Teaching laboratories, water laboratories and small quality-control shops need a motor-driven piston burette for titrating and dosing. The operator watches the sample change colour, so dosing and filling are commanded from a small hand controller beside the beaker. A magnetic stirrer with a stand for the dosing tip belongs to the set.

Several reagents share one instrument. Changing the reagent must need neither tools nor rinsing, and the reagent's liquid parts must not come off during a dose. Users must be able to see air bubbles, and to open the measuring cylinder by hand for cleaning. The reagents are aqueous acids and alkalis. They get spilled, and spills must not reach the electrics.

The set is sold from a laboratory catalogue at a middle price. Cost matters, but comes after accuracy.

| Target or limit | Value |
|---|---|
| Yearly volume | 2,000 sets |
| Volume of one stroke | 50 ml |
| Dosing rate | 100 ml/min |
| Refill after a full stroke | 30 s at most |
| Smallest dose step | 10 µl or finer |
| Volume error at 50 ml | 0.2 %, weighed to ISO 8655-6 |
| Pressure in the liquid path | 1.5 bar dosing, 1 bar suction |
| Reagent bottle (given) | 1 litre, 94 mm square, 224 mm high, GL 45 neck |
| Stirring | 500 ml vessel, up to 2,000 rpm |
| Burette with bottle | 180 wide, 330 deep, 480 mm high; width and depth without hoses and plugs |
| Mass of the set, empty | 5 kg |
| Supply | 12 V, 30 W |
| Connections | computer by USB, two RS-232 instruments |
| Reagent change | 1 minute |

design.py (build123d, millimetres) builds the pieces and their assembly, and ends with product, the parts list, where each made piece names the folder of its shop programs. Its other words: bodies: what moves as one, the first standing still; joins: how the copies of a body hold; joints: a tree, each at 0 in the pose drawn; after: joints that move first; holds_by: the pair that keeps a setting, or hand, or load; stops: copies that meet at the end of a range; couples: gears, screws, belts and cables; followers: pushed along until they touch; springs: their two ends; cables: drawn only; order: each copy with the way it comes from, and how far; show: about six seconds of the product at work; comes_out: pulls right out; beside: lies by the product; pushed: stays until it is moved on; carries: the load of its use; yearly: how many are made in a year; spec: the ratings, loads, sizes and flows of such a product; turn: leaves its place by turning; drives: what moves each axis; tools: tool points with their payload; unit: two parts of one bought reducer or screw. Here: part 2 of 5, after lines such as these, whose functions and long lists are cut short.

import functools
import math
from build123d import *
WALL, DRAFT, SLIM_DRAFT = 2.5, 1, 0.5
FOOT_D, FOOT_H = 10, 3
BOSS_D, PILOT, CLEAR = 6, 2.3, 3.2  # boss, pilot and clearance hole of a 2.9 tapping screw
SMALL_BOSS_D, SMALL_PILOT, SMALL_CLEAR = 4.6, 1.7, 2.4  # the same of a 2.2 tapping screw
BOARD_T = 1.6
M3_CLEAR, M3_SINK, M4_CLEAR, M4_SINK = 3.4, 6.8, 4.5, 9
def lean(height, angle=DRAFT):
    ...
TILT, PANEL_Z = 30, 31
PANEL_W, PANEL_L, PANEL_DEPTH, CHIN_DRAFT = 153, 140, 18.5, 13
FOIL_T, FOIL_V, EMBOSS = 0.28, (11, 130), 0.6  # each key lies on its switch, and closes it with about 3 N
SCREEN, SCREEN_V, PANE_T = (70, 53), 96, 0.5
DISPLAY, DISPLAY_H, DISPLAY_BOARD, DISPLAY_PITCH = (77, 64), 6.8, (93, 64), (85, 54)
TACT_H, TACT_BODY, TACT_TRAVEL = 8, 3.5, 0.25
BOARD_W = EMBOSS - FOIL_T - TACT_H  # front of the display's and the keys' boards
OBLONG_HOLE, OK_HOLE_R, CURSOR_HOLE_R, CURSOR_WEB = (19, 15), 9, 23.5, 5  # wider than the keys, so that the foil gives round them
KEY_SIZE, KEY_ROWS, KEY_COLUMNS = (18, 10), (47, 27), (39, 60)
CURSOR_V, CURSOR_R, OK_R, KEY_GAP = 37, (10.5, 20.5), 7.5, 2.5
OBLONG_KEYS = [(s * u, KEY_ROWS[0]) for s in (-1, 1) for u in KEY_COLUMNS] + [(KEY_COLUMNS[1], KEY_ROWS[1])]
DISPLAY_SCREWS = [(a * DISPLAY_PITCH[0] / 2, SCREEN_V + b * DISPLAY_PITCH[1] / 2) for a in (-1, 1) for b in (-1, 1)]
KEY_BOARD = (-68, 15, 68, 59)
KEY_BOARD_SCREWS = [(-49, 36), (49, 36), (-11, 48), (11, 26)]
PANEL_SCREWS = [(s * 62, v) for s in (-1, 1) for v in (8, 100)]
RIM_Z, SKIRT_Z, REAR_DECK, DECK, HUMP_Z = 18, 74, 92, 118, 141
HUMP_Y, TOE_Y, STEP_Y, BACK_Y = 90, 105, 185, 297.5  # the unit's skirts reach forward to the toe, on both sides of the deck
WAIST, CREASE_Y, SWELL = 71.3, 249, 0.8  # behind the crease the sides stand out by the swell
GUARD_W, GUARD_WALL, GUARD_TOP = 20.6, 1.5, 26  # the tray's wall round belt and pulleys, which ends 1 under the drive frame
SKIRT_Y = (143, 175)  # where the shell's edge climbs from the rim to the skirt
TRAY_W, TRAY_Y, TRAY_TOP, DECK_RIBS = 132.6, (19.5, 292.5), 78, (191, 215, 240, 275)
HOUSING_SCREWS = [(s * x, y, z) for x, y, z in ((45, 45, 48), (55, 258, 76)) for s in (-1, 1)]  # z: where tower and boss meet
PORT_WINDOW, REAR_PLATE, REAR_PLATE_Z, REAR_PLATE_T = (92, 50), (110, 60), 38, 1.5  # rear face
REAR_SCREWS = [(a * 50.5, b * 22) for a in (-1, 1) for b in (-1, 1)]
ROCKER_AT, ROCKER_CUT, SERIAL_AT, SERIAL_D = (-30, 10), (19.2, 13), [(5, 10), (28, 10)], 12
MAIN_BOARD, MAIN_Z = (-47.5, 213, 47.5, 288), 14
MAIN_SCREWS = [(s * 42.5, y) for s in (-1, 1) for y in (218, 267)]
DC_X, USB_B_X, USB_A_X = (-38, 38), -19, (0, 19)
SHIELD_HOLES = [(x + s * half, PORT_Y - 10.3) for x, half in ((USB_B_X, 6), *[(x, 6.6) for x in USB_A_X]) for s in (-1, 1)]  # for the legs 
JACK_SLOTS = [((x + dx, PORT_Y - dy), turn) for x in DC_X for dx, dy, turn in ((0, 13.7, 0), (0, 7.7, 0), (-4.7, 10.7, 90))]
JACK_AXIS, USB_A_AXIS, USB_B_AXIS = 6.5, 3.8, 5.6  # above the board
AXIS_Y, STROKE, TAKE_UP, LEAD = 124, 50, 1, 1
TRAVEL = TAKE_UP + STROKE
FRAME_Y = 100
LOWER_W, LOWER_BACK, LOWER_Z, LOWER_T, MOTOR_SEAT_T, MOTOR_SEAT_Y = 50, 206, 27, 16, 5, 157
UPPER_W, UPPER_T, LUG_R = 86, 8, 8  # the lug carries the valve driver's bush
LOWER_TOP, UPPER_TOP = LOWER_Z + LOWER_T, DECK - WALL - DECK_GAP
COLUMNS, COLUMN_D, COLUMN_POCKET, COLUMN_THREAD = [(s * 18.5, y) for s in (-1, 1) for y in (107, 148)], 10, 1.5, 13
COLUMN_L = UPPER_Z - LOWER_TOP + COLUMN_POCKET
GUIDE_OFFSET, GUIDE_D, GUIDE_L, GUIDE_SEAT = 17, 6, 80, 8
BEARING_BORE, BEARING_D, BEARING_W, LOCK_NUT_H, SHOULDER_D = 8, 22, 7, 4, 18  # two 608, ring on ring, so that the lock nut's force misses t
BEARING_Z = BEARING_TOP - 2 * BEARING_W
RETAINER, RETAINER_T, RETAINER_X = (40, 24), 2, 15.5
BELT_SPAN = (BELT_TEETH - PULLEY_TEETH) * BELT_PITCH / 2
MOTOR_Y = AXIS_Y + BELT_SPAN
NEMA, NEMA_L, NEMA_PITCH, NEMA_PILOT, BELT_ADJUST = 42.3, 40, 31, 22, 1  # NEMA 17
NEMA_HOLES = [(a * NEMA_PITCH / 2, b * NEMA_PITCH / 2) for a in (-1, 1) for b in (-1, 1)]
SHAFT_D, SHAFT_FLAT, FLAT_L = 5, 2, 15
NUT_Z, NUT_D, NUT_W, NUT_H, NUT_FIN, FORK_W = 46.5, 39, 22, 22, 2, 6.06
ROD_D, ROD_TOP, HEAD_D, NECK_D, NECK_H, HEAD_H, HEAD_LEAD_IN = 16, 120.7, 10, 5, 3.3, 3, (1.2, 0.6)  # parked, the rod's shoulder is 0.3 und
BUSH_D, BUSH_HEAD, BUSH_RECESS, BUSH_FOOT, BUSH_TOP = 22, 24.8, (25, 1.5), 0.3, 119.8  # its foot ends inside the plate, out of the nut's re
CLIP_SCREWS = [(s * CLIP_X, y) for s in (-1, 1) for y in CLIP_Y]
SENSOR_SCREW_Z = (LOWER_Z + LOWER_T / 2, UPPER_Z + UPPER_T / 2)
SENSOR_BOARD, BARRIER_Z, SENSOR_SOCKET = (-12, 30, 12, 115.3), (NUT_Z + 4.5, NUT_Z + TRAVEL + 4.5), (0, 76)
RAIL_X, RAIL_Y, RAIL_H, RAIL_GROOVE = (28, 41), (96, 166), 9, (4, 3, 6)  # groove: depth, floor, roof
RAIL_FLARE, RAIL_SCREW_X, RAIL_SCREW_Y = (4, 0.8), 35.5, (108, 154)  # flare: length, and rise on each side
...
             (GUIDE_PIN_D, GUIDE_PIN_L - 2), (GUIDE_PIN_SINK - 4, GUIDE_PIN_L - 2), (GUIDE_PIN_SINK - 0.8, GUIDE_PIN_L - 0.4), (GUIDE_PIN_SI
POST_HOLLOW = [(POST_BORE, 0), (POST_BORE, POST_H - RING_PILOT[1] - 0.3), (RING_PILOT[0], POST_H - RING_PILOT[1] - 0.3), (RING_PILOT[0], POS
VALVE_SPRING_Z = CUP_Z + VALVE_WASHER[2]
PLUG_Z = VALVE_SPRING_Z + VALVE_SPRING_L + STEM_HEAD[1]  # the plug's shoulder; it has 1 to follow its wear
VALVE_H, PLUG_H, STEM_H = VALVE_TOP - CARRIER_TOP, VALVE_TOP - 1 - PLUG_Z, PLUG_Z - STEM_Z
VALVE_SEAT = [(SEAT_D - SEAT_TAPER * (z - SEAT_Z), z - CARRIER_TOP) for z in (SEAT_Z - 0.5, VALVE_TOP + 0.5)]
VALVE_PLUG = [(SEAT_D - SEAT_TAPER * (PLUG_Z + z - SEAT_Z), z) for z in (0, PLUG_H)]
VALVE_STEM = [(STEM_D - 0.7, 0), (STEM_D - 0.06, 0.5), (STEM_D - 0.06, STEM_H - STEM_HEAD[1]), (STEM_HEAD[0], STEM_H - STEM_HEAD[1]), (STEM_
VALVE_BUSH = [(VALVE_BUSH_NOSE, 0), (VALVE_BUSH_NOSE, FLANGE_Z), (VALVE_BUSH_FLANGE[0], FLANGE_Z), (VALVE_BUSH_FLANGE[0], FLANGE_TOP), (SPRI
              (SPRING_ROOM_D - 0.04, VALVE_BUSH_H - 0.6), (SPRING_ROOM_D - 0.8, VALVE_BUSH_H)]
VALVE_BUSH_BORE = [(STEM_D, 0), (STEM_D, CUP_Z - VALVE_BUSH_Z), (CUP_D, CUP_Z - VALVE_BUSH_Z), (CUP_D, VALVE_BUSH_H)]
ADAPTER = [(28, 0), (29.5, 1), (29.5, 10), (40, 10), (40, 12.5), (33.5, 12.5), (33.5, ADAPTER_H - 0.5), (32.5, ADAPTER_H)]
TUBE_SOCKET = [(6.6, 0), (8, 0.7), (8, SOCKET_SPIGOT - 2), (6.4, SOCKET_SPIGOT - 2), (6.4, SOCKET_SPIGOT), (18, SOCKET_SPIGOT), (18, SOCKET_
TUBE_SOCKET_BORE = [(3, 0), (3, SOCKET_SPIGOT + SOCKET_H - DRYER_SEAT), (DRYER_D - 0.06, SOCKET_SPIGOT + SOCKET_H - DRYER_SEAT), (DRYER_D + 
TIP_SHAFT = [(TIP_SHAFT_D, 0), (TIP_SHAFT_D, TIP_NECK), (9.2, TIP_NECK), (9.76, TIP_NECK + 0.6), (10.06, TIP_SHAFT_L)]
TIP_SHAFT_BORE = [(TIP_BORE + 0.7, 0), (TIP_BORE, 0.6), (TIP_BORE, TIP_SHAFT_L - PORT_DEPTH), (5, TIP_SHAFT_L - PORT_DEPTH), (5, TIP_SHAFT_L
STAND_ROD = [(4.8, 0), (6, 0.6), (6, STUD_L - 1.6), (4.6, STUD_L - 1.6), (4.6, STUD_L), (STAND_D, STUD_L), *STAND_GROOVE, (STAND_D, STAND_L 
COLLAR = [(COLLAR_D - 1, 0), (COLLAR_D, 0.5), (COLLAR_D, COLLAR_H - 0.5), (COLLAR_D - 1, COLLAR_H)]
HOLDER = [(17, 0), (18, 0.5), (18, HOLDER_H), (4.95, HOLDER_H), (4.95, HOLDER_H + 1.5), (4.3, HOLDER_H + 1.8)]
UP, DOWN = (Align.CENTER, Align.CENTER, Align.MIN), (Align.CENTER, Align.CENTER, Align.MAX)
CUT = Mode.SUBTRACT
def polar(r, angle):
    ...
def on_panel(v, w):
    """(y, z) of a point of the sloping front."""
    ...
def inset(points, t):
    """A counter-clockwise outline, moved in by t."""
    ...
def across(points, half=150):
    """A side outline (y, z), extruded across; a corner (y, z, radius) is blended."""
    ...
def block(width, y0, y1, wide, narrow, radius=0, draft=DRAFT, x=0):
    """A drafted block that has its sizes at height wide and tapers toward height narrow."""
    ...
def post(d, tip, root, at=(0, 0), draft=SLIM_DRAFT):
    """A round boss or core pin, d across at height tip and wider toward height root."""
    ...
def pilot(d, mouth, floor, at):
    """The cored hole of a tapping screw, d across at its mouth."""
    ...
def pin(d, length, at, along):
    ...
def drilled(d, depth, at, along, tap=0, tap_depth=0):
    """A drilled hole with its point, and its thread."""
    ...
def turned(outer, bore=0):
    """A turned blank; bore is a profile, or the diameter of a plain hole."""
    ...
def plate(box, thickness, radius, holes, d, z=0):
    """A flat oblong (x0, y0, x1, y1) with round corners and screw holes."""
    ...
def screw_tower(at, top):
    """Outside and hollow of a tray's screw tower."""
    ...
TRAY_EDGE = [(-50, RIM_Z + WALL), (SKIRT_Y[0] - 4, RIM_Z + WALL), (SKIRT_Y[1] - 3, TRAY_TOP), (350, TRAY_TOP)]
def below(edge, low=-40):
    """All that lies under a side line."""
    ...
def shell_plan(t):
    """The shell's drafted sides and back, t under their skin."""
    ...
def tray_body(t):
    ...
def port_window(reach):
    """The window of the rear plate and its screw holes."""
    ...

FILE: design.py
def make_tray():
    with BuildPart() as tray:
        add(tray_body(0))
        fillet(tray.faces().sort_by(Axis.Z)[0].edges(), 1.5)
        add(shell_plan(WALL + 0.3) & across([(TRAY_Y[0] + 5, RIM_Z), (SKIRT_Y[0] - 8, RIM_Z), (SKIRT_Y[0] - 8, RIM_Z + WALL), (TRAY_Y[0] + 5, RIM_Z + WALL)]))  # lip inside the shell
        add(tray_body(WALL), mode=CUT)
        add(below(TRAY_EDGE), mode=Mode.INTERSECT)
        for x, y, z in HOUSING_SCREWS:
            outside, hollow = screw_tower((x, y), z)
            add(outside)
            add(hollow, mode=CUT)
        for at in MAIN_SCREWS:
            add(post(BOSS_D, MAIN_Z, FOOT_H + 1, at))
            add(pilot(PILOT, MAIN_Z, FOOT_H + 2, at), mode=CUT)
        for y in (70, 205):  # floor ribs
            add(block(TRAY_W - WALL, y - 0.8, y + 0.8, FOOT_H + 1, FOOT_H + 8, 0, SLIM_DRAFT))
        for width, taper, mode in ((GUARD_W + 2 * GUARD_WALL, -SLIM_DRAFT, Mode.ADD), (GUARD_W, SLIM_DRAFT, CUT)):  # belt guard
            with BuildSketch(Plane.XY.offset(GUARD_TOP)):
                with Locations((0, AXIS_Y + BELT_SPAN / 2)):
                    SlotCenterToCenter(BELT_SPAN, width, 90)
            extrude(amount=FOOT_H + WALL - GUARD_TOP, taper=taper, mode=mode)
        add(port_window(6), mode=CUT)
    return tray.part


def panel_body(t):
    """The front panel as one solid, t under its skin; it is open at the back."""
    back = PANEL_DEPTH + 5
    side = [(-lean(back, CHIN_DRAFT), -back), (PANEL_L + lean(back), -back), (PANEL_L, 0), (0, 0)]
    with BuildPart() as body:
        add(block(PANEL_W + 2 * lean(back - PANEL_DEPTH / 2) - 2 * t, -20, PANEL_L + 20, -back, 1))
        add(across(inset(side, t)), mode=Mode.INTERSECT)
    return body.part


def panel_openings():
    """The display's window and the holes of the key switches."""
    with BuildSketch() as openings:
        with Locations((0, CURSOR_V)):
            Circle(CURSOR_HOLE_R)
            Circle(CURSOR_R[0], mode=CUT)
            for turn in (45, -45):
                Rectangle(3 * CURSOR_HOLE_R, CURSOR_WEB, turn, mode=CUT)
            Circle(OK_HOLE_R)
        with Locations(*OBLONG_KEYS):
            RectangleRounded(*OBLONG_HOLE, 3)
        with Locations((0, SCREEN_V)):
            RectangleRounded(DISPLAY[0] + 0.6, DISPLAY[1] + 0.6, 0.5)
    return openings.sketch


def make_front_panel():
    with BuildPart() as panel:
        add(panel_body(0))
        fillet(panel.faces().sort_by(Axis.Z)[-1].edges().filter_by(Axis.X), 1)
        add(panel_body(WALL), mode=CUT)
        split(bisect_by=Plane.XY.offset(-PANEL_DEPTH))
        with Locations((0, sum(FOIL_V) / 2)):  # recess of the key foil
            Box(2 * PANEL_W, FOIL_V[1] - FOIL_V[0] + 0.4, FOIL_T, align=DOWN, mode=CUT)
        extrude(panel_openings(), amount=-WALL, mode=CUT)
        for at in DISPLAY_SCREWS + KEY_BOARD_SCREWS:
            add(post(SMALL_BOSS_D, BOARD_W, 1 - WALL, at))
            add(pilot(SMALL_PILOT, BOARD_W, -2.2, at), mode=CUT)
        for at in PANEL_SCREWS:
            add(post(BOSS_D, -PANEL_DEPTH, 1 - WALL, at))
            add(pilot(PILOT, -PANEL_DEPTH, -WALL, at), mode=CUT)
    return panel.part


def key_pads(z):
    """The ten embossed keys, standing on height z."""
    with BuildPart() as pads:
        with BuildSketch(Plane.XY.offset(z)) as keys:
            with Locations((0, CURSOR_V)):
                Circle(CURSOR_R[1])
                Circle(CURSOR_R[0], mode=CUT)
                for turn in (45, -45):
                    Rectangle(3 * CURSOR_R[1], KEY_GAP, turn, mode=CUT)
            fillet([v for v in keys.vertices() if min(abs(v.X), abs(v.Y - CURSOR_V)) > 1], 1.5)
            with Locations((0, CURSOR_V)):
                Circle(OK_R)
            with Locations(*OBLONG_KEYS):
                RectangleRounded(*KEY_SIZE, 1.5)
        extrude(amount=EMBOSS, taper=50)
    return pads.part


def foil_outline():
    with BuildSketch() as foil:
        with Locations((0, sum(FOIL_V) / 2)):
            RectangleRounded(PANEL_W - 0.6, FOIL_V[1] - FOIL_V[0], 1)
        with Locations((0, SCREEN_V)):  # the clear window is a pane of its own, bonded behind this opening
            RectangleRounded(*SCREEN, 1.2, mode=CUT)
    return foil.sketch


def make_key_foil():
    with BuildPart() as foil:
        extrude(foil_outline(), amount=FOIL_T)
        add(key_pads(FOIL_T))
        add(key_pads(0), mode=CUT)
    return foil.part


def make_window_pane():
    with BuildPart() as pane:
        with BuildSketch():
            RectangleRounded(*DISPLAY, 1)
        extrude(amount=PANE_T)
    return pane.part


def make_rear_plate():
    board = MAIN_Z + BOARD_T - REAR_PLATE_Z
    with BuildPart() as rear:
        add(plate((-REAR_PLATE[0] / 2, -REAR_PLATE[1] / 2, REAR_PLATE[0] / 2, REAR_PLATE[1] / 2), REAR_PLATE_T, 3, REAR_SCREWS, 3))
        with BuildSketch():
            with Locations(*[(x, board + JACK_AXIS) for x in DC_X]):
                Circle(4)
            with Locations(*[(x, board + USB_A_AXIS) for x in USB_A_X]):
                RectangleRounded(14, 6.5, 0.8)
            with Locations((USB_B_X, board + USB_B_AXIS)):
                RectangleRounded(12, 11, 0.8)
            with Locations(*SERIAL_AT):
                Circle(SERIAL_D / 2 + 0.1)
            with Locations(ROCKER_AT):
                Rectangle(*ROCKER_CUT)
        extrude(amount=REAR_PLATE_T, mode=CUT)
    return rear.part


def rail_groove():
    """Outline (y, z) of the rail's groove, which flares at both ends and runs on past them."""
    knee, (_, floor, roof) = (RAIL_Y[1] - RAIL_Y[0]) / 2 - RAIL_FLARE[0], RAIL_GROOVE
    mouth, rise = knee + 2 * RAIL_FLARE[0], 2 * RAIL_FLARE[1]
    half = [(knee, floor), (mouth, floor - rise), (mouth, roof + rise), (knee, roof)]
    return half + [(-y, z) for y, z in half[::-1]]


def make_rail():
    screws = [(0, y - sum(RAIL_Y) / 2) for y in RAIL_SCREW_Y]
    with BuildPart() as rail:
        with Locations((sum(RAIL_X) / 2 - RAIL_SCREW_X, 0)):
            Box(RAIL_X[1] - RAIL_X[0], RAIL_Y[1] - RAIL_Y[0], RAIL_H, align=UP)
        with BuildSketch(Plane.YZ.offset(RAIL_X[0] - RAIL_SCREW_X)):
            Polygon(*rail_groove(), align=None)
        extrude(amount=RAIL_GROOVE[0], mode=CUT)
        with Locations(*[(*at, RAIL_H) for at in screws]):
            CounterSinkHole(M4_CLEAR / 2, M4_SINK / 2, counter_sink_angle=90)
        add([post(RAIL_BUSH_D, RAIL_BUSH_SEAT, 0, at, 0) for at in screws], mode=CUT)
    return rail.part


def make_rail_bush():
    return turned(RAIL_BUSH, M4_CLEAR)


def make_release_key():
    with BuildPart() as key:
        add(turned(RELEASE_KEY))
        add(pin(KEY_PIN[0] - 0.05, 20, (-10, 0, KEY_PIN_X - RELEASE_AT[0]), (1, 0, 0)), mode=CUT)
    return key.part


# ---- Piston and valve drives
def motor_slots():
    """The stepper's pilot and screws lie in slots, to tighten the belt."""
    with BuildSketch() as slots:
        with Locations((0, MOTOR_Y)):
            SlotCenterToCenter(2 * BELT_ADJUST, NEMA_PILOT + 0.2, 90)
            with Locations(*NEMA_HOLES):
                SlotCenterToCenter(2 * BELT_ADJUST, M3_CLEAR, 90)
    return slots.sketch


def make_lower_plate():
    with BuildPart() as lower:
        add(plate((-LOWER_W / 2, FRAME_Y, LOWER_W / 2, LOWER_BACK), LOWER_T, 2, COLUMNS, M4_CLEAR))
        with Locations((0, MOTOR_SEAT_Y, MOTOR_SEAT_T)):  # step for the motor
            Box(2 * LOWER_W, LOWER_BACK, LOWER_T, align=(Align.CENTER, Align.MIN, Align.MIN), mode=CUT)
        extrude(motor_slots(), amount=MOTOR_SEAT_T, mode=CUT)
        with Locations((0, AXIS_Y, LOWER_T)):  # seat of two 608 bearings
            CounterBoreHole(SHOULDER_D / 2, BEARING_D / 2, LOWER_TOP - BEARING_Z)
            CounterSinkHole(SHOULDER_D / 2, BEARING_D / 2 + 0.4, counter_sink_angle=90)
        with Locations(*[(x, y, LOWER_T) for x, y in COLUMNS]):
            Hole(COLUMN_D / 2 + 0.05, COLUMN_POCKET)
        add(drilled(GUIDE_D - 0.2, GUIDE_SEAT + 2, (0, AXIS_Y + GUIDE_OFFSET, LOWER_T), (0, 0, -1), GUIDE_D - 0.02, GUIDE_SEAT + 1), mode=CUT)
        add([drilled(2.5, 9, (s * RETAINER_X, AXIS_Y, LOWER_T), (0, 0, -1), 3, 7.5) for s in (-1, 1)], mode=CUT)
        add([drilled(2.5, 9, (-LOWER_W / 2, y, LOWER_T / 2), (1, 0, 0), 3, 7.5) for y in BRACKET_SCREW_Y], mode=CUT)
        add(drilled(2.5, 9, (0, FRAME_Y, LOWER_T / 2), (0, 1, 0), 3, 7.5), mode=CUT)
        add([drilled(3.3, 9, (*at, 0), (0, 0, 1), 4, 7) for at in CLIP_SCREWS], mode=CUT)
    return lower.part


def upper_outline():
    """The upper plate, with the lug that reaches out to the valve."""
    with BuildSketch() as outline:
        with Locations((0, FRAME_Y)):
            Rectangle(UPPER_W, UPPER_BACK - FRAME_Y, align=(Align.CENTER, Align.MIN))
        fillet([v for v in outline.vertices() if v.X > 0 or v.Y < AXIS_Y], 3)
        with Locations((VALVE_AT[0] / 2, VALVE_AT[1])):
            SlotCenterToCenter(-VALVE_AT[0], 2 * LUG_R)
        fillet([v for v in outline.vertices() if math.dist((v.X, v.Y), (-UPPER_W / 2, VALVE_AT[1] - LUG_R)) < 0.01], 7)
    return outline.sketch


def make_upper_plate():
    with BuildPart() as upper:
        extrude(upper_outline(), amount=UPPER_T)
        with Locations(*[(x, y, UPPER_T) for x, y in RAIL_SCREWS]):
            CounterBoreHole(2, RAIL_BUSH_D / 2, RAIL_BUSH_SEAT)
            Hole(RAIL_SEAL_SEAT[0] / 2, RAIL_SEAL_SEAT[1])
        with Locations((*VALVE_AT, UPPER_T)):
            Hole(DRIVER_SEAT / 2)
        with Locations((0, AXIS_Y, UPPER_T)):
            CounterBoreHole(BUSH_D / 2, BUSH_RECESS[0] / 2, BUSH_RECESS[1])
        with Locations((0, AXIS_Y + GUIDE_OFFSET, UPPER_T)):
            Hole(GUIDE_D / 2 + 0.01)
        with Locations(*[(x, y, UPPER_T) for x, y in COLUMNS]):
            CounterSinkHole(M4_CLEAR / 2, M4_SINK / 2, counter_sink_angle=90)
        add(drilled(2.5, 9, (0, FRAME_Y, UPPER_T / 2), (0, 1, 0), 3, 7.5), mode=CUT)
    return upper.part


def make_column():
    with BuildPart() as column:
        add(turned(COLUMN))
        add([drilled(3.3, COLUMN_THREAD + 2.5, (0, 0, z), (0, 0, way), 4, COLUMN_THREAD) for z, way in ((0, 1), (COLUMN_L, -1))], mode=CUT)
    return column.part


def make_retainer():
    with BuildPart() as retainer:
        add(plate((-RETAINER[0] / 2, -RETAINER[1] / 2, RETAINER[0] / 2, RETAINER[1] / 2), RETAINER_T, 9, [(s * RETAINER_X, 0) for s in (-1, 1)], M3_CLEAR))
        Hole(SHOULDER_D / 2)
    return retainer.part


def make_lead_screw():
    with BuildPart() as screw:
        add(turned(LEAD_SCREW))
        with Locations((0, -SHAFT_FLAT, 0)):  # flat for the pulley's set screw
            Box(SHAFT_D, SHAFT_D, FLAT_L, align=(Align.CENTER, Align.MAX, Align.MIN), mode=CUT)
    return screw.part


def nut_outline():
    """The nut's flange, with the sensor flag in front and a fork for the guide rod behind."""
    with BuildSketch() as outline:
        with Locations((0, -NUT_W / 2)):
            Rectangle(NUT_W, NUT_W / 2 + NUT_D / 2 + 1, align=(Align.CENTER, Align.MIN))
        Rectangle(NUT_FIN, NUT_D + 2)
        fillet([v for v in outline.vertices() if abs(v.Y + NUT_W / 2) < 0.01 and abs(v.X) < NUT_FIN], 3.2)
        with Locations((0, GUIDE_OFFSET + 4.5)):
            SlotCenterToCenter(10, FORK_W, 90, mode=CUT)
    return outline.sketch


def make_lead_nut():
    with BuildPart() as nut:
        add(turned(NUT, 8))
        extrude(nut_outline(), amount=NUT_H, mode=Mode.INTERSECT)
    return nut.part


def make_push_rod():
    return turned(PUSH_ROD, PUSH_ROD_BORE)


def make_deck_bush():
    return turned(BUSH, BUSH_BORE)


def make_driver_bush():
    return turned(DRIVER_BUSH, DRIVER_BUSH_BORE)


def bracket_top(x1):
    """The level leg of the valve bracket, which runs on to x1 where it is bent down."""
    with BuildSketch() as top:
        Polygon((BRACKET_X[0], BRACKET_Y[0]), (x1, BRACKET_Y[0]), (x1, BRACKET_Y[1]), (BRACKET_X[1], BRACKET_Y[1]), (BRACKET_X[1], BRACKET_Y[2]), (BRACKET_X[0], BRACKET_Y[2]), align=None)
        fillet([v for v in top.vertices() if v.X < BRACKET_X[0] + 1 or v.Y > BRACKET_Y[2] - 1], 2)
        with Locations(VALVE_AT):
            Circle(6.15, mode=CUT)
            with Locations(*GEAR_MOTOR_HOLES):
                Circle(M3_CLEAR / 2, mode=CUT)
    return top.sketch


def make_valve_bracket():
    outer = BRACKET_R + BRACKET_T
    bend_x = -LOWER_W / 2 - outer
    with BuildPart() as bracket:
        extrude(bracket_top(bend_x), amount=BRACKET_T)
        with BuildSketch(Plane.XZ.offset(-BRACKET_Y[0])):
            with Locations((bend_x, -BRACKET_R)):
                Circle(outer)
                Circle(BRACKET_R, mode=CUT)
                Rectangle(outer, outer, align=Align.MIN, mode=Mode.INTERSECT)
            with Locations((-LOWER_W / 2, -BRACKET_R)):
                Rectangle(BRACKET_T, GEAR_MOTOR_Z - BRACKET_R - BRACKET_FOOT, align=Align.MAX)
        extrude(amount=BRACKET_Y[0] - BRACKET_Y[1])
        add([pin(M3_CLEAR, 5, (bend_x, y, SENSOR_SCREW_Z[0] - GEAR_MOTOR_Z), (1, 0, 0)) for y in BRACKET_SCREW_Y], mode=CUT)
        with Locations(*[(x, y, BRACKET_T) for x, y in VALVE_BOARD_SCREWS]):
            Hole(1.5, BRACKET_T)
    return bracket.part


def make_valve_driver():
    with BuildPart() as driver:
        add(turned(DRIVER, DRIVER_BORE))
        with Locations((0, 0, DRIVER_L)):  # slot for the blade's tongue
            Box(DRIVER_D, TONGUE[0], TONGUE[1] + 0.1, align=DOWN, mode=CUT)
        with Locations((0, FLAG_FLAT, DRIVER_HUB[1])):
            Box(FLAG_SEAT, FLAG_SEAT, FLAG_T, align=(Align.CENTER, Align.MIN, Align.MIN), mode=CUT)
        add(pin(3, DRIVER_D, (0, 0, DRIVER_HUB[1] / 2), (-1, 0, 0)), mode=CUT)
    return driver.part


def make_valve_blade():
    with BuildPart() as blade:
        add(turned(BLADE))
        with Locations(*[(s * (BLADE_T + DRIVER_D) / 2, 0, BLADE_FLANGE[1]) for s in (-1, 1)]):
            Box(DRIVER_D, DRIVER_D, BLADE_H, align=UP, mode=CUT)
        with Locations(*[(0, s * (TONGUE[0] - 0.06 + DRIVER_D) / 2) for s in (-1, 1)]):
            Box(DRIVER_D, DRIVER_D, TONGUE[1], align=DOWN, mode=CUT)
    return blade.part


def flag_arm(y0):
    with BuildSketch() as seat:
        Circle(FLAG_SEAT / 2 + 0.05)
        split(bisect_by=Plane.XZ.offset(-FLAG_FLAT - 0.05))
    with BuildSketch() as arm:
        Circle(FLAG_SEAT / 2 + 2)
        Rectangle(FLAG_W, -y0, align=(Align.CENTER, Align.MAX))
        add(seat.sketch, mode=CUT)
    return arm.sketch


def make_valve_flag():
    bend_y = 1.5 * FLAG_T - FLAG_R
    with BuildPart() as flag:
        extrude(flag_arm(bend_y), amount=FLAG_T)
        with BuildSketch(Plane.YZ):
            with Locations((bend_y, -FLAG_T)):
                Circle(2 * FLAG_T)
                Circle(FLAG_T, mode=CUT)
                Rectangle(2 * FLAG_T, 2 * FLAG_T, align=(Align.MAX, Align.MIN), mode=Mode.INTERSECT)
            with Locations((-FLAG_R, -FLAG_T)):
                Rectangle(FLAG_T, FLAG_DROP - 2 * FLAG_T, align=(Align.CENTER, Align.MAX))
        extrude(amount=FLAG_W / 2, both=True)
    return flag.part


# ---- Boards
def make_main_board():
    with BuildPart() as board:
        add(plate(MAIN_BOARD, BOARD_T, 2, MAIN_SCREWS, CLEAR))
        with BuildSketch():
            with Locations(*SHIELD_HOLES):
                Circle(2.3 / 2)
            for at, turn in JACK_SLOTS:
                with Locations(at):
                    SlotOverall(3, 1, turn)
        extrude(amount=BOARD_T, mode=CUT)
    return board.part


def make_key_board():
    return plate(KEY_BOARD, BOARD_T, 2, KEY_BOARD_SCREWS, SMALL_CLEAR)


def make_piston_sensor_board():  # its y is the product's z
    return plate(SENSOR_BOARD, BOARD_T, 2, [(0, z) for z in SENSOR_SCREW_Z], CLEAR)


def make_valve_sensor_board():
    with BuildPart() as board:
        add(plate(VALVE_BOARD, BOARD_T, 2, VALVE_BOARD_SCREWS, CLEAR))
        with BuildSketch():
            with Locations(VALVE_BOARD_NOTCH):
                RectangleRounded(40, 40, 2, align=(Align.MAX, Align.MIN))
        extrude(amount=BOARD_T, mode=CUT)
    return board.part


def make_speed_board():
    return plate(SPEED_BOARD, BOARD_T, 2, SPEED_SCREWS, SMALL_CLEAR)

def make_controller_board():
    with BuildPart() as board:
        Cylinder(MOUSE_BOARD_D / 2, BOARD_T, align=UP)
        with Locations(*MOUSE_SCREWS):
            Hole(SMALL_CLEAR / 2)
    return board.part


# ---- Exchange unit
CARRIER_LINE = [(0, CARRIER_TOP), (CARRIER_RAMP[0], CARRIER_TOP, RAMP_BLEND), (CARRIER_RAMP[1], CARRIER_HIGH, RAMP_BLEND), (350, CARRIER_HIGH)]
CARRIER_EDGE = [(0, DECK + 0.3), (TOE_Y, DECK + 0.3), (TOE_Y + 0.5, REAR_DECK), (350, REAR_DECK)]


def under_tower():
    """All that lies under the tower's edge; in the middle a tongue all but shuts the gap to the panel."""
    def edge(gap):
        front, back = on_panel(PANEL_L + gap, 0), on_panel(PANEL_L + gap, -PANEL_DEPTH - 2)
        return [(0, front[1]), front, back, (CARRIER_Y[0] + 0.5, back[1]), (CARRIER_Y[0] + 1, CARRIER_TOP), (250, CARRIER_TOP)]

    width, gap = TOWER_TONGUE
    return below(edge(TOWER_GAP)) - (block(width, 0, CARRIER_Y[0] - 10, CARRIER_TOP, TOWER_TOP, 0, 0) - below(edge(gap)))


def well(t, floor):
    """The bottle's well, grown by t, down to height floor."""
    half = WELL / 2 + t + lean(1)
    return block(2 * half, BOTTLE_Y - half, BOTTLE_Y + half, CARRIER_HIGH + 1, floor, WELL_R + t)


@functools.cache
def carrier_body(t):
    """The carrier as one solid, t under its skin; it is open in front."""
    grow = 2 * lean(2, CARRIER_DRAFT) - 2 * t
    with BuildPart() as body:
        add(block(CARRIER_W + grow, 70, CARRIER_Y[1] + grow / 2, REAR_DECK - 2, CARRIER_HIGH + 1, 5 - t, CARRIER_DRAFT))
        add(below([(y, z - t, *blend) for y, z, *blend in CARRIER_LINE]), mode=Mode.INTERSECT)
    return body.part


def carrier_front():
    """What lies in front of the carrier."""
    return across([(0, 0), (CARRIER_Y[0] - 0.4, 0), (CARRIER_Y[0] - 0.4, DECK), (CARRIER_Y[0] + 0.1, CARRIER_HIGH), (0, CARRIER_HIGH)])


def carrier_swell():
    """Behind the crease the sides stand out at the bottom, and run into the wall at the crease's top."""
    draft = CARRIER_DRAFT + math.degrees(math.atan(SWELL / (CREASE_TOP[1] - REAR_DECK)))
    side = [(CREASE_Y, REAR_DECK), (350, REAR_DECK), (350, CREASE_TOP[1]), CREASE_TOP]
    return block(CARRIER_W + 2 * SWELL, BOTTLE_Y, CARRIER_Y[1] - 0.3, REAR_DECK, CREASE_TOP[1], 5, draft) & across(side)


def key_ramp():
    """The room inside the left skirt's front end, whose slope presses the release key in."""
    x = lean(DECK - REAR_DECK, CARRIER_DRAFT) - CARRIER_W / 2
    with BuildPart() as ramp:
        with BuildSketch(Plane.XY.offset(DECK)):
            Polygon((x + RAMP[0], CARRIER_Y[0] - 1), (x + 2 * WALL, CARRIER_Y[0] - 1), (x + 2 * WALL, CARRIER_Y[0] + RAMP[1]), (x + WALL, CARRIER_Y[0] + RAMP[1]), align=None)
        extrude(amount=RELEASE_AT[2] + RELEASE_D / 2 + 2 - DECK, taper=CARRIER_DRAFT)
    return ramp.part


def key_hole():
    return pin(RELEASE_D + 0.5, 40, (RELEASE_AT[0] + WALL + 1, *RELEASE_AT[1:]), (-1, 0, 0))


def make_carrier():
    under = CARRIER_TOP - WALL
    with BuildPart() as carrier:
        add(carrier_body(0))
        add(carrier_swell())
        add(carrier_body(WALL) - well(WELL_WALL, REAR_DECK - 5), mode=CUT)
        add(well(0, REAR_DECK + WELL_WALL), mode=CUT)
        add([key_hole(), key_ramp()], mode=CUT)
        add(below(CARRIER_EDGE), mode=CUT)
        add(carrier_front(), mode=CUT)
        for at in FRONT_PEGS + TOWER_SCREWS:  # spacers of the slide plate
            add(post(BOSS_D + 0.5, SLIDE_Z + SLIDE_T, under + 1, at))
        for at in FRONT_PEGS:  # they run on as pegs that locate the tower
            add(post(BOSS_D + 0.5, PEG_TOP, under + 1, at))
            add(pilot(PILOT, SLIDE_Z, PEG_TOP - 1.5, at), mode=CUT)
        add([post(CLEAR, SLIDE_Z, CARRIER_TOP, at, 0) for at in TOWER_SCREWS], mode=CUT)
        add(post(SMALL_BOSS_D, TAG_Z, under + 1, TAG_AT))  # boss of the tag
        add(pilot(SMALL_PILOT, TAG_Z, under + 0.3, TAG_AT), mode=CUT)
        with BuildSketch(Plane.XY.offset(under)):
            with Locations((0, AXIS_Y)):
                Circle(POST_D / 2 + 0.15)
            with Locations(VALVE_AT):
                Circle(SPRING_ROOM_D / 2 + 0.1)
                with PolarLocations(VALVE_SCREW_R, 2, 90):
                    Circle(SMALL_CLEAR / 2)
        extrude(amount=WALL + 1, mode=CUT)
    return carrier.part


def make_bottle_holder():
    with BuildPart() as holder:
        add(well(-0.15, REAR_DECK + WELL_WALL))
        add(well(-0.15 - LINER_WALL, BOTTLE_Z), mode=CUT)
        with Locations((0, BOTTLE_Y)):  # ribs that centre the bottle
            with PolarLocations(0, 4):
                add([block(1.3, BOTTLE_W / 2 + 0.3, WELL / 2 - 1.2, BOTTLE_Z - 1, BOTTLE_Z + 22, 0, SLIM_DRAFT, x) for x in (-18, 18)])
        add(below(CARRIER_LINE), mode=Mode.INTERSECT)
    return holder.part


POST_SCREWS = [polar(POST_SCREW_R, 45 + 90 * k) for k in range(4)]


def make_slide_plate(countersunk=True):
    with BuildPart() as slide:
        add(plate(SLIDE_PLATE, SLIDE_T, 4, FRONT_PEGS + TOWER_SCREWS, CLEAR))
        with BuildSketch():  # seat of the cylinder's post, and the way in of the push rod's head
            with Locations((0, AXIS_Y)):
                Circle(POST_PILOT / 2 + 0.1)
                Rectangle(ENTRY[0], AXIS_Y, align=(Align.CENTER, Align.MAX))
        extrude(amount=SLIDE_T, mode=CUT)
        if countersunk:
            with Locations(*[Location((x, AXIS_Y + y, 0), (180, 0, 0)) for x, y in POST_SCREWS]):
                CounterSinkHole(M3_CLEAR / 2, M3_SINK / 2, counter_sink_angle=90)
    return slide.part


def make_cylinder_post():  # it ties the cylinder to the slide plate, so that the piston's force misses the carrier
    with BuildPart() as spool:
        add(turned(POST, POST_HOLLOW))
        Box(ENTRY[0], POST_D, ENTRY[1], align=(Align.CENTER, Align.MAX, Align.MIN), mode=CUT)
        add([post(3, POST_FLANGE, 0, at, 0) for at in POST_SCREWS], mode=CUT)
        with Locations(Plane((0, POST_D / 2, GUIDE_PIN_Z - SLIDE_Z), z_dir=(0, 1, 0))):
            CounterSinkHole(2, GUIDE_PIN_SINK / 2, POST_D / 2, 90)
    return spool.part


def make_guide_pin():
    with BuildPart() as guide:
        add(turned(GUIDE_PIN))
        with Locations((0, 0, GUIDE_PIN_L)):
            Box(GUIDE_PIN_SINK, *GUIDE_PIN_SLOT, align=DOWN, mode=CUT)
    return guide.part


@functools.cache
def tower_block(t, back=200):
    """The tower's drafted sides, sloping front and top, t under their skin."""
    y, z = on_panel(PANEL_L, 0)
    side = [(y + lean(DECK - z, TOWER_TILT), DECK), (back, DECK), (back, TOWER_TOP), (y + lean(TOWER_TOP - z, TOWER_TILT), TOWER_TOP)]
    with BuildPart() as body:
        add(block(TOWER_W + 2 * lean(5, SLIM_DRAFT) - 2 * t, 40, back + 10, CARRIER_TOP - 5, TOWER_TOP + 1, 0, SLIM_DRAFT))
        add(across(inset(side, t)), mode=Mode.INTERSECT)
    return body.part


@functools.cache
def tower_body(t):
    """The tower with its round back and its heel, t under their skin."""
    heel = [(40, 100), (TOWER_HEEL[1][0] + 1, 100), TOWER_HEEL[1], TOWER_HEEL[0], (TOWER_BACK[0] + 5, TOWER_HEEL[0][1] + 8), (TOWER_BACK[0] + 5, 300), (40, 300)]
    with BuildPart() as body:
        add(across(inset(heel, t)))
        add(post(2 * (TOWER_BACK[1] - t - lean(TOWER_TOP + 2 - CARRIER_TOP, SLIM_DRAFT)), TOWER_TOP + 2, CARRIER_TOP - 6, (0, TOWER_BACK[0])))
        add(tower_block(t), mode=Mode.INTERSECT)
    return body.part


def tower_window():
    """The sleeve's seat, through which it unscrews; the sloping front cuts it to a U."""
    return post(WINDOW_D, TOWER_TOP + 1, SLEEVE_Z - 2, (0, AXIS_Y))


def tower_seam():
    """The steps along both sides, under the tower's top."""
    step, drop = TOWER_SEAM
    half = TOWER_W / 2 - lean(TOWER_TOP - drop - CARRIER_TOP, SLIM_DRAFT) - step
    return [block(10, AXIS_Y, 250, TOWER_TOP + 5, TOWER_TOP - drop, 0, 0, s * (half + 5)) for s in (-1, 1)]


def make_tower():
    with BuildPart() as grip:  # finger grip behind the top, hollow from the rear
        add(across(GRIP) & tower_block(0))
        with BuildSketch(Plane.XZ.offset(-GRIP[3][0])):
            with Locations((0, TOWER_TOP - 2)):
                Rectangle(TOWER_W - 2 * TOWER_WALL_T - 2, 50, align=(Align.CENTER, Align.MAX))
        extrude(amount=GRIP[3][0] - GRIP[0][0], taper=DRAFT, mode=CUT)
    with BuildPart() as label:  # recess of the unit's label; its edges run upright, out of the mould
        with BuildSketch(Plane(Location((0, *on_panel(PANEL_L, 0)), (90 - TOWER_TILT, 0, 0))).offset(-LABEL_DEPTH)) as field:
            with Locations((0, LABEL_V)):
                Rectangle(*LABEL, align=(Align.CENTER, Align.MIN))
            fillet(field.vertices().group_by(Axis.Y)[-1], 5)
        extrude(amount=4 * LABEL_DEPTH, dir=(0, 0, 1))
    with BuildPart() as tower:
        add(tower_body(0))
        add(grip.part)
        add(tower_body(TOWER_WALL_T), mode=CUT)
        for at in TOWER_SCREWS:
            boss = post(BOSS_D, CARRIER_TOP, TOWER_HEEL[0][1], at) + block(4, at[1] - 2.2, at[1] + 2.2, TOWER_HEEL[0][1], CARRIER_TOP, 0, SLIM_DRAFT, at[0] * 8 / 7)
            add(boss & tower_body(TOWER_WALL_T / 2))
            add(pilot(PILOT, CARRIER_TOP, CARRIER_TOP + 10, at), mode=CUT)
        add(under_tower(), mode=CUT)
        add(tower_window(), mode=CUT)
        add(label.part, mode=CUT)
        add(tower_seam(), mode=CUT)
    return tower.part


def sleeve_body(t):
    """The sleeve as one solid, t under its skin."""
    d = SLEEVE_D - 2 * t
    rim = SLEEVE_L + lean(t, CONE) - t / polar(1, CONE)[0]
    return turned([(d + 2 * lean(rim, SLEEVE_DRAFT), 0), (d, rim), (STUB_D, rim + lean((d - STUB_D) / 2, CONE))])


def sleeve_ledge():
    """The ring under the sleeve's roof, whose face lies on the glass's cone."""
    outer, inner = ((d, GLASS_Z + GLASS[1][1] - SLEEVE_Z + lean((GLASS_D - d) / 2, CONE)) for d in (SLEEVE_D - SLEEVE_WALL, LEDGE_D))
    return turned([outer, (outer[0], outer[1] + SLEEVE_WALL)], [inner, (LEDGE_D, outer[1] + SLEEVE_WALL)])


def make_sleeve(threaded=True):
    d, pitch, length = SLEEVE_THREAD
    with BuildPart() as sleeve:
        add(sleeve_body(0))
        fillet(sleeve.edges().filter_by(GeomType.CIRCLE).sort_by(Axis.Z)[1], 0.8)
        with PolarLocations(0, FLUTES):  # grip flutes
            add(block(3.2, SLEEVE_D / 2 - 0.55, SLEEVE_D, SLEEVE_L + 1, SLEEVE_L - FLUTE_L, 0, SLEEVE_DRAFT), mode=CUT)
        add(sleeve_body(SLEEVE_WALL), mode=CUT)
        add(sleeve_ledge())
        Hole(STUB_D / 2 + 0.7)
        if threaded:
            Cylinder(d / 2, length, align=UP, mode=CUT)
            Cylinder((d - pitch) / 2, length + 2, align=UP, mode=CUT)
    return sleeve.part


def make_centring_ring():
    return turned(CENTRING_RING, RING_BORE)


def make_piston_jacket():
    with BuildPart() as jacket:
        add(turned(JACKET, JACKET_BORE))
        fillet([jacket.edges().filter_by(GeomType.CIRCLE).sort_by_distance((d / 2, 0, z))[0] for d, z in (*MOUTH, SNAP_FLANK[1])], MOUTH_R)
    return jacket.part


def make_piston_core():
    with BuildPart() as core:
        add(turned(CORE, CORE_BORE))
        add([drilled(*SPANNER_HOLE, (s * SPANNER_R, 0, 0), (0, 0, 1)) for s in (-1, 1)], mode=CUT)
    return core.part


def neck_slot():
    """Outline of the slot for the push rod's neck, which flares toward the front."""
    half, (start, angle) = NECK_D / 2 + SLOT_PLAY, T_SLOT_MOUTH
    right = [(half + lean(ROD_D - start, angle), -ROD_D), (half, -start), (half, ROD_D)]
    return right + [(-x, y) for x, y in right[::-1]]


def keyway():
    """Outline of the piston rod's keyway, round the middle of the guide pin's run."""
    with BuildSketch() as slot:
        SlotCenterToCenter(TRAVEL + 1, KEYWAY[0])
    return slot.sketch


KEYWAY_AT = (0, ROD_D / 2, GUIDE_PIN_Z - PISTON_ROD_Z - TRAVEL / 2)


def make_piston_rod():
    with BuildPart() as rod:
        add(turned(PISTON_ROD))
        with BuildSketch():  # T-slot for the push rod's head
            Polygon(*neck_slot(), align=None)
        extrude(amount=T_SLOT_ROOF, mode=CUT)
        with Locations((0, 0, T_SLOT_ROOF)):
            Box(HEAD_D + 2 * SLOT_PLAY, 2 * ROD_D, HEAD_H + 2 * HEAD_PLAY, align=DOWN, mode=CUT)
        extrude(Plane(KEYWAY_AT, (0, 0, 1), (0, 1, 0)) * keyway(), amount=-KEYWAY[1], mode=CUT)
    return rod.part


def on_port(angle):
    """The end of a valve's stub, from the middle of the valve's foot; z points outward."""
    return Rot(0, 0, angle) * Pos(STUB_R, 0, PORT_Z - CARRIER_TOP) * Rot(0, 90, 0)


def stub_passage():
    return pilot(HOSE_BORE, 0, 3 - STUB_R, (0, 0))


def make_valve_body(bored=True):
    z = PORT_Z - CARRIER_TOP
    with BuildPart() as body:
        add(post(VALVE_D - 2 * lean(z, SLIM_DRAFT), 0, z))
        add(post(VALVE_HEAD_D - 2 * lean(VALVE_H - z, SLIM_DRAFT), VALVE_H, z))
        chamfer(body.faces().sort_by(Axis.Z)[-1].edges(), 0.5)
        add(block(VALVE_TAB[0], 0.1 - VALVE_D / 2, 1 - VALVE_HEAD_D / 2, z, z + VALVE_TAB[1], 0, 0))
        add([turned([(STUB_D, 6 - STUB_R), (STUB_D, -0.6), (STUB_D - 1.2, 0)]).moved(on_port(angle)) for angle in PORT_ANGLES])
        add(post(SPRING_ROOM_D, SEAT_Z - CARRIER_TOP, 0, draft=0) if bored else post(SPRING_ROOM_D - 0.6, SEAT_Z - CARRIER_TOP, 0), mode=CUT)
        add(turned([(d - (0 if bored else 0.5), height) for d, height in VALVE_SEAT]), mode=CUT)
        add([stub_passage().moved(on_port(angle)) for angle in PORT_ANGLES], mode=CUT)
        add([pilot(SMALL_PILOT, 0, 10, (0, s * VALVE_SCREW_R)) for s in (-1, 1)], mode=CUT)
    return body.part


def tang_outline(grow=0):
    with BuildSketch() as tang:
        Rectangle(TANG[0] + 2 * grow, TANG[1] + 2 * grow)
        for side, radius in zip((0, -1), TANG_R):
            fillet(tang.vertices().group_by(Axis.Y)[side], radius + grow)
    return tang.sketch


def make_valve_plug():
    with BuildPart() as plug:
        add(turned(VALVE_PLUG))
        extrude(tang_outline(0.04), amount=-TANG_H)
        add([drilled(PASSAGE_D, 5.4, (*polar(5, angle), PORT_Z - PLUG_Z), (*polar(-1, angle), 0)) for angle in PORT_ANGLES[:2]], mode=CUT)  # joins the cylinder to one neighbour
    return plug.part


def make_valve_stem():
    with BuildPart() as stem:
        add(turned(VALVE_STEM))
        with BuildSketch():  # slot for the driver's blade, with a lead-in in front
            with Locations((0, SLOT_REACH - STEM_D / 2)):
                SlotCenterToCenter(STEM_D, STEM_SLOT, 90)
            Polygon(*[(s * (STEM_SLOT / 2 + flare), -SLOT_REACH - flare) for s, flare in ((-1, 0), (-1, 3), (1, 3), (1, 0))], align=None)
        extrude(amount=SLOT_DEPTH, mode=CUT)
        extrude(Pos(0, 0, STEM_H) * tang_outline(), amount=-TANG_H - 0.2, mode=CUT)
    return stem.part


def make_valve_bush():  # its flats clear the rail
    with BuildPart() as bush:
        add(turned(VALVE_BUSH, VALVE_BUSH_BORE))
        Box(VALVE_BUSH_W, 2 * VALVE_BUSH_FLANGE[0], VALVE_BUSH_H, align=UP, mode=Mode.INTERSECT)
        with PolarLocations(VALVE_SCREW_R, 2, 90):
            Hole(SMALL_CLEAR / 2)
        with Locations((-WEEP_R, 0)):
            Cylinder(WEEP_D / 2, VALVE_SPRING_Z + 1 - VALVE_BUSH_Z, align=UP, mode=CUT)
    return bush.part


def make_valve_washer():
    return make_ring(*VALVE_WASHER)


def port_notches():
    return [pin(STUB_D + 1.2, VALVE_D / 2, (*polar(VALVE_D / 4, angle), PORT_Z - COVER_Z), (*polar(1, angle), 0)) for angle in PORT_ANGLES]


def make_valve_cover():
    height = COVER_TOP - COVER_Z
    with BuildPart() as cover:
        add(post(VALVE_D - 2 * lean(height), height, 0, draft=DRAFT))
        fillet(cover.edges().sort_by(Axis.Z)[-1], 0.8)
        add(post(VALVE_HEAD_D - 0.23, VALVE_TOP - COVER_Z, 0), mode=CUT)
        add(port_notches(), mode=CUT)
    return cover.part


def make_bottle_adapter():
    with BuildPart() as adapter:
        add(turned(ADAPTER))
        with Locations((SUCTION_X, 0, ADAPTER_H)):
            CounterBoreHole(HOSE_D / 2 + 0.05, 2.5, PORT_DEPTH)
            Hole(3, PORT_THREAD)
        with Locations((DRYER_X, 0, ADAPTER_H)):
            Hole(4)
    return adapter.part


def make_tube_socket():
    return turned(TUBE_SOCKET, TUBE_SOCKET_BORE)


def make_drying_tube():
    with BuildPart() as tube:
        add(post(DRYER_D, 0, DRYER_L))
        add(post(DRYER_D + 3, DRYER_L - 1.5, DRYER_L))
        add(post(DRYER_D - 2.6, 1.3, DRYER_L), mode=CUT)
        with PolarLocations(1.2, 2):  # sieve under the drying agent
            Hole(0.6)
    return tube.part


# ---- Stirrer and stand
def stirrer_body(t):
    """The stirrer's top as one solid, t under its skin."""
    side = [(-lean(6, TILT), STIRRER_RIM - 6), (300, STIRRER_RIM - 6), (300, STIRRER_TOP), (lean(STIRRER_TOP - STIRRER_RIM, TILT), STIRRER_TOP)]
    with BuildPart() as body:
        add(block(STIRRER_W - 2 * t, -20, STIRRER_BACK - t, STIRRER_RIM, STIRRER_TOP + 1, 5 - t))
        add(across(inset(side, t)), mode=Mode.INTERSECT)
    return body.part


def chin(t):
    """The part of the stirrer's front that turns under, t under its skin; it is open at the top."""
    drop = STIRRER_RIM - RIM_Z
    side = [(CHIN[0], RIM_Z), (CHIN[1] - lean(drop), RIM_Z), (CHIN[1] + lean(5), STIRRER_RIM + 5), (-5 * CHIN[0] / drop, STIRRER_RIM + 5)]
    with BuildPart() as body:
        with BuildSketch(Plane.XZ.offset(-CHIN[1] - 1)):
            half = STIRRER_W / 2 - t
            Polygon((CHIN[2] - half, RIM_Z), (half - CHIN[2], RIM_Z), (half, STIRRER_RIM), (-half, STIRRER_RIM), align=None)
        extrude(amount=CHIN[1] + 2)
        add(across(inset(side, t)), mode=Mode.INTERSECT)
    return body.part


def wheel_room():
    """The speed wheel's opening; its rim catches the wheel when a hand leans on it."""
    r = WHEEL_D / 2 + 0.6
    with BuildPart() as room:
        with BuildSketch(Plane.YZ.offset(WHEEL_AT[0] - 0.5)):
            with Locations(WHEEL_AT[1:]):
                Circle(r)
        extrude(amount=WHEEL_L)
    return room.part


def rod_hole():
    """The seat of the stand rod's O-ring, with a lead-in on top."""
    floor = STIRRER_TOP - PLATE_T
    return turned([(ROD_COLLAR_BORE + 2 * lean(7, SLIM_DRAFT), floor - 7.5), (ROD_COLLAR_BORE, floor - 0.5), (ROD_COLLAR_BORE + 0.6, floor)]).moved(Location((STIR_AT[0], STAND_Y)))


def make_stirrer_top():
    with BuildPart() as top:
        add(stirrer_body(0))
        fillet(top.faces().sort_by(Axis.Z)[-1].edges(), 1)
        add(stirrer_body(WALL), mode=CUT)
        with Locations((0, sum(PLATE_Y) / 2, STIRRER_TOP)):  # recess of the black plate
            Box(2 * STIRRER_W, PLATE_Y[1] - PLATE_Y[0] + 0.4, PLATE_T, align=DOWN, mode=CUT)
        with BuildSketch(Plane.XY.offset(STIRRER_TOP)):  # shallow field round the rod, and the finger scoop
            with Locations((STIR_AT[0], PLATE_Y[0] + 5)):
                RectangleRounded(MAT[0], MAT[1] - PLATE_Y[0] - 5, 3, align=(Align.CENTER, Align.MIN))
            with Locations((WHEEL_AT[0] - 6, WHEEL_AT[1])):
                RectangleRounded(24, 17, 6)
        extrude(amount=-PLATE_T, mode=CUT)
        add(wheel_room(), mode=CUT)
        with Locations((STIRRER_W / 2, WHEEL_AT[1], WHEEL_AT[2] + 1)):
            Box(4 * WALL, WHEEL_D + 1.4, 10, align=DOWN, mode=CUT)
        for at in STIRRER_SCREWS:
            add(post(BOSS_D, STIRRER_JOINT_Z, STIRRER_TOP - 2, at))
            add(pilot(PILOT, STIRRER_JOINT_Z, STIRRER_TOP - WALL, at), mode=CUT)
        add(post(STAND_D + 4, STIRRER_TOP - 8, STIRRER_TOP - 2, (STIR_AT[0], STAND_Y)))  # collar of the rod
        add(rod_hole(), mode=CUT)
        add(block(DRIP_LIP[0], WHEEL_AT[1] - WHEEL_D / 2, WHEEL_AT[1] + WHEEL_D / 2, STIRRER_TOP - 2, STIRRER_TOP - WALL - DRIP_LIP[1], 0, SLIM_DRAFT, WHEEL_AT[0] - DRIP_LIP[0]))
    return top.part


def stirrer_tray_body(t):
    top = STIRRER_RIM + 5
    grow = 2 * lean(top - FOOT_H, SLIM_DRAFT) - 2 * t
    return block(STIRRER_TRAY_W + grow, STIRRER_TRAY_Y[0] - grow / 2, STIRRER_TRAY_Y[1] + grow / 2, top, FOOT_H + t, 5 - t, SLIM_DRAFT)


def stirrer_jack_hole(reach):
    return pin(8.2, reach, (STIRRER_JACK[0], STIRRER_TRAY_Y[1] - WALL - 0.5, STIRRER_JACK[1]), (0, 1, 0))


def splash_walls():
    """The two walls that part the wheel's well from the electrics."""
    (x, y), half, side = WELL_AT, SPLASH_WALL / 2, (STIRRER_TRAY_W - WALL) / 2
    return [block(SPLASH_WALL, STIRRER_TRAY_Y[0] + WALL / 2, y + half, FOOT_H + 1, SPLASH_TOP, 0, SLIM_DRAFT, x),
            block(side - x, y - half, y + half, FOOT_H + 1, SPLASH_TOP, 0, SLIM_DRAFT, (side + x) / 2)]


def make_stirrer_tray(drilled_holes=True):
    with BuildPart() as tray:
        add(stirrer_tray_body(0))
        fillet(tray.faces().sort_by(Axis.Z)[0].edges(), 1.5)
        add(block(STIRRER_W - 2 * WALL - 0.6, STIRRER_TRAY_Y[0] + 1, STIRRER_BACK - WALL - 0.3, STIRRER_RIM, STIRRER_RIM + WALL, 2.5))  # lip inside the top
        add(chin(0))
        add([chin(WALL), stirrer_tray_body(WALL)], mode=CUT)
        split(bisect_by=Plane.XY.offset(STIRRER_RIM + WALL), keep=Keep.BOTTOM)
        add(wheel_room(), mode=CUT)
        for at in STIRRER_SCREWS:
            outside, hollow = screw_tower(at, STIRRER_JOINT_Z)
            add(outside)
            add(hollow, mode=CUT)
        for at in MOUNT_SCREWS:
            add(post(BOSS_D, MOUNT_Z, FOOT_H + 1, at))
            add(pilot(PILOT, MOUNT_Z, MOUNT_Z - 24, at), mode=CUT)
        for at in SPEED_SCREWS:
            add(post(SMALL_BOSS_D, SPEED_Z, FOOT_H + 1, at))
            add(pilot(SMALL_PILOT, SPEED_Z, SPEED_Z - 16, at), mode=CUT)
        add(stirrer_jack_hole(5), mode=CUT)
        add(splash_walls())
        add([post(DRAIN_D, FOOT_H, FOOT_H + WALL, at, 0) for at in DRAINS], mode=CUT)
        if drilled_holes:
            add(pin(POT_BUSH[0] + 0.2, 2 * SPLASH_WALL, (POT_X, *WHEEL_AT[1:]), (1, 0, 0)), mode=CUT)
    return tray.part


def make_stirrer_plate():
    with BuildPart() as foil:
        with BuildSketch():
            RectangleRounded(STIRRER_W - 2.6, PLATE_Y[1] - PLATE_Y[0], 1)
        extrude(amount=PLATE_T)
    return foil.part


def make_motor_mount():
    with BuildPart() as mount:
        add(plate((STIR_AT[0] - MOUNT[0] / 2, MOUNT[1], STIR_AT[0] + MOUNT[0] / 2, MOUNT[2]), MOUNT_T, 4, MOUNT_SCREWS, CLEAR))
        with Locations(STIR_AT):
            Hole(3.1)
            with PolarLocations(STIR_MOTOR_R, 2):
                Hole(1.4)
        with Locations((STIR_AT[0], STAND_Y)):  # for an M6 clinch nut
            Hole(4.375)
    return mount.part


def make_magnet_holder():
    with BuildPart() as holder:
        add(turned(HOLDER, 2))
        with PolarLocations(YOKE_SCREW_R, 2):
            Hole(1)
        add([pin(3, 12, (0, -2, HOLDER_H / 2), (0, 1, 0)), pin(2.5, 10, (0, 0, HOLDER_H / 2), (0, -1, 0))], mode=CUT)  # set screw; its tap drill goes through
    return holder.part

def make_yoke():
    with BuildPart() as yoke:
        with BuildSketch():
            SlotOverall(*YOKE)
            Circle(2.65, mode=CUT)
            with PolarLocations(YOKE_SCREW_R, 2):
                Circle(1.1, mode=CUT)
        extrude(amount=YOKE_T)
    return yoke.part


def make_speed_wheel(drilled_holes=True):
    with BuildPart() as wheel:
        add(post(WHEEL_D - 2 * lean(WHEEL_L, SLIM_DRAFT), WHEEL_L, 0))
        fillet(wheel.edges().sort_by(Axis.Z)[-1], 2)
        add(post(WHEEL_D - 5, WHEEL_L - 2.2, 0), mode=CUT)
        add(post(9.5, WHEEL_HUB, WHEEL_L - 1))
        add(post(5, WHEEL_L - 2.2, WHEEL_HUB), mode=CUT)
        if drilled_holes:  # the splines of a split 6 mm shaft bite into it
            add(drilled(*WHEEL_SEAT, (0, 0, WHEEL_HUB), (0, 0, 1)), mode=CUT)
    return wheel.part


def make_stand_rod():
    return turned(STAND_ROD)


def make_stop_collar():
    with BuildPart() as collar:
        add(turned(COLLAR, STAND_D + 0.1))
        add(pin(4, COLLAR_D, (0, 0, COLLAR_H / 2), (0, 1, 0)), mode=CUT)
    return collar.part


def clamp_channel(t):
    """The lever's channel in the clamp's arm, t under the arm's skin."""
    side = [*[corner[:2] for corner in CLAMP_SIDE[:4]], (25, 60), (-100, 60)]
    return block(ARM_W - 2 * t, ARM_Y[0] - WALL + t, ARM_Y[1] - t, CLAMP_H + 0.1, -10, 3.5 - t, SLIM_DRAFT) & across(inset(side, t))


def tip_socket():
    return post(9.7, CLAMP_H - TIP_HEAD_H, CLAMP_H + 0.1, (TIP_AT[0], TIP_AT[1] - CLAMP_REACH))


def make_clamp(drilled_holes=True):
    with BuildPart() as clamp:
        add(post(CLAMP_HEAD_D - 2 * lean(CLAMP_H, SLIM_DRAFT), 0, CLAMP_H, (0, -CLAMP_REACH)))
        add(block(ARM_W, ARM_Y[0] - 8, ARM_Y[1], CLAMP_H + 0.1, -10, 3.5, SLIM_DRAFT))
        add(across(CLAMP_SIDE), mode=Mode.INTERSECT)
        add(clamp_channel(WALL), mode=CUT)
        add(post(STAND_D + 4.5, PIVOT[1] - 3.5, CLAMP_SIDE[2][1] + 1))  # guide of the rod
        add(post(STAND_D - 1, CLAMP_H, -10), mode=CUT)
        add(post(3.6, LEVER_STOP, 1, (0, CLAMP_SPRING_Y), DRAFT))  # peg of the spring; it stops the lever level, where the rod is free
        add([post(d, CLAMP_H, 0, (x, y - CLAMP_REACH)) for x, y, d in SOCKETS], mode=CUT)
        add([post(d, CLAMP_H - 2, 0, (x, y - CLAMP_REACH)) for x, y, d in CLAMP_CORING], mode=CUT)
        add([block(width, y - CLAMP_REACH - length / 2, y - CLAMP_REACH + length / 2, 0, SLIT_H, 0, SLIM_DRAFT, x) for x, y, width, length in SLITS], mode=CUT)  # they let the sockets spring
        add(tip_socket(), mode=CUT)
        add(post(TIP_SHAFT_D + 0.3, CLAMP_H, 0, (TIP_AT[0], TIP_AT[1] - CLAMP_REACH)), mode=CUT)
        if drilled_holes:
            Hole(STAND_D / 2 + 0.05)
            add(pin(2.1, 2 * ARM_W, (-ARM_W, *PIVOT), (1, 0, 0)), mode=CUT)
    return clamp.part


def lever_hollow(grow=0):
    """The room under the lever's thumb end."""
    return block(LEVER_W - 4 + 2 * grow, 2 - LEVER_L - grow, LEVER_KNEE - 2 + grow, -LEVER_T / 2, 20, 1 + grow, SLIM_DRAFT) & across([(y, z - 2.2 + grow) for y, z in LEVER_SIDE])


def make_clamp_lever(drilled_holes=True):
    seat = WALL + CLAMP_SPRING_L - PIVOT[1]
    with BuildPart() as lever:
        add(block(LEVER_W, -LEVER_L, 3.5, -LEVER_T / 2, 20, 2, SLIM_DRAFT))
        add(across(LEVER_SIDE), mode=Mode.INTERSECT)
        add(lever_hollow(), mode=CUT)
        with Locations(Rotation(COCK, 0, 0)):  # seat of the spring, level when the lever bites
            add(post(7.5, seat, seat + 4.5, (0, CLAMP_SPRING_Y - PIVOT[0]), 6) & across([(y, z + 2) for y, z in LEVER_SIDE]))
            add(post(3.4, seat - 2.5, seat + 1, (0, CLAMP_SPRING_Y - PIVOT[0]), 6))
        with Locations((0, -PIVOT[0])):  # it cocks on the rod
            Hole((STAND_D + LEVER_T * polar(1, COCK)[1]) / polar(1, COCK)[0] / 2 + 0.01)
        if drilled_holes:
            add(pin(1.95, 2 * LEVER_W, (-LEVER_W, 0, 0), (1, 0, 0)), mode=CUT)
    return lever.part


def make_tip_shaft():
    return turned(TIP_SHAFT, TIP_SHAFT_BORE)


# ---- Hand controller
def key_sector(grow, z):
    """A quarter-round key that points along +x."""
    apex = (MOUSE_KEY_GAP / 2 - grow) * math.sqrt(2)
    with BuildSketch(Plane.XY.offset(z)) as sector:
        Polygon((apex, 0), (apex + 40, -40), (apex + 40, 40), align=None)
        Circle(MOUSE_KEY_R + grow, mode=Mode.INTERSECT)
        fillet([v for v in sector.vertices() if abs(v.Y) > 1 or v.X < 10], 2.2 + grow)
    return sector.sketch


def dome(top):
    """All that lies under the controller's curve, where its middle is at height top."""
    return Solid.make_sphere(MOUSE_DOME_R, Plane((0, 0, top - MOUSE_DOME_R), (0, 0, -1), (1, 0, 0)))


def key_prism(grow, z, top, taper=DRAFT):
    """A key's outline from height z up to a dome."""
    with BuildPart() as prism:
        extrude(key_sector(grow, z), amount=top - z, taper=taper)
        add(dome(top), mode=Mode.INTERSECT)
    return prism.part


def key_holes():
    return [key_prism(0.2, MOUSE_H - MOUSE_WALL, MOUSE_KEY_TOP).rotate(Axis.Z, turn) for turn in MOUSE_KEY_ANGLES]


def make_controller_key():
    under = MOUSE_H - MOUSE_WALL - MOUSE_KEY_PLAY
    with BuildPart() as key:
        add(key_prism(0, under, MOUSE_KEY_TOP))
        fillet(key.faces().filter_by(GeomType.SPHERE).edges(), 1.2)
        extrude(key_sector(1.2, under), amount=-1.2)
        add(key_prism(-1.4, under - 1.2, MOUSE_KEY_TOP - 1.6), mode=CUT)
        add(post(3, MOUSE_BOARD_Z + BOARD_T + TACT_H, MOUSE_KEY_TOP - 2, (MOUSE_SWITCH_R, 0)))
    return key.part


def cable_notch():
    """The notch through which the controller's cable leaves."""
    angle, z, d = MOUSE_CABLE
    with BuildPart() as notch:
        with BuildSketch(Plane((0, 0, MOUSE_SEAM), (0, 0, 1), (*polar(1, angle), 0)).offset(MOUSE_D / 2 - 4)):
            SlotCenterToCenter(2 * (z - MOUSE_SEAM), d + 0.1)
        extrude(amount=5)
    return notch.part
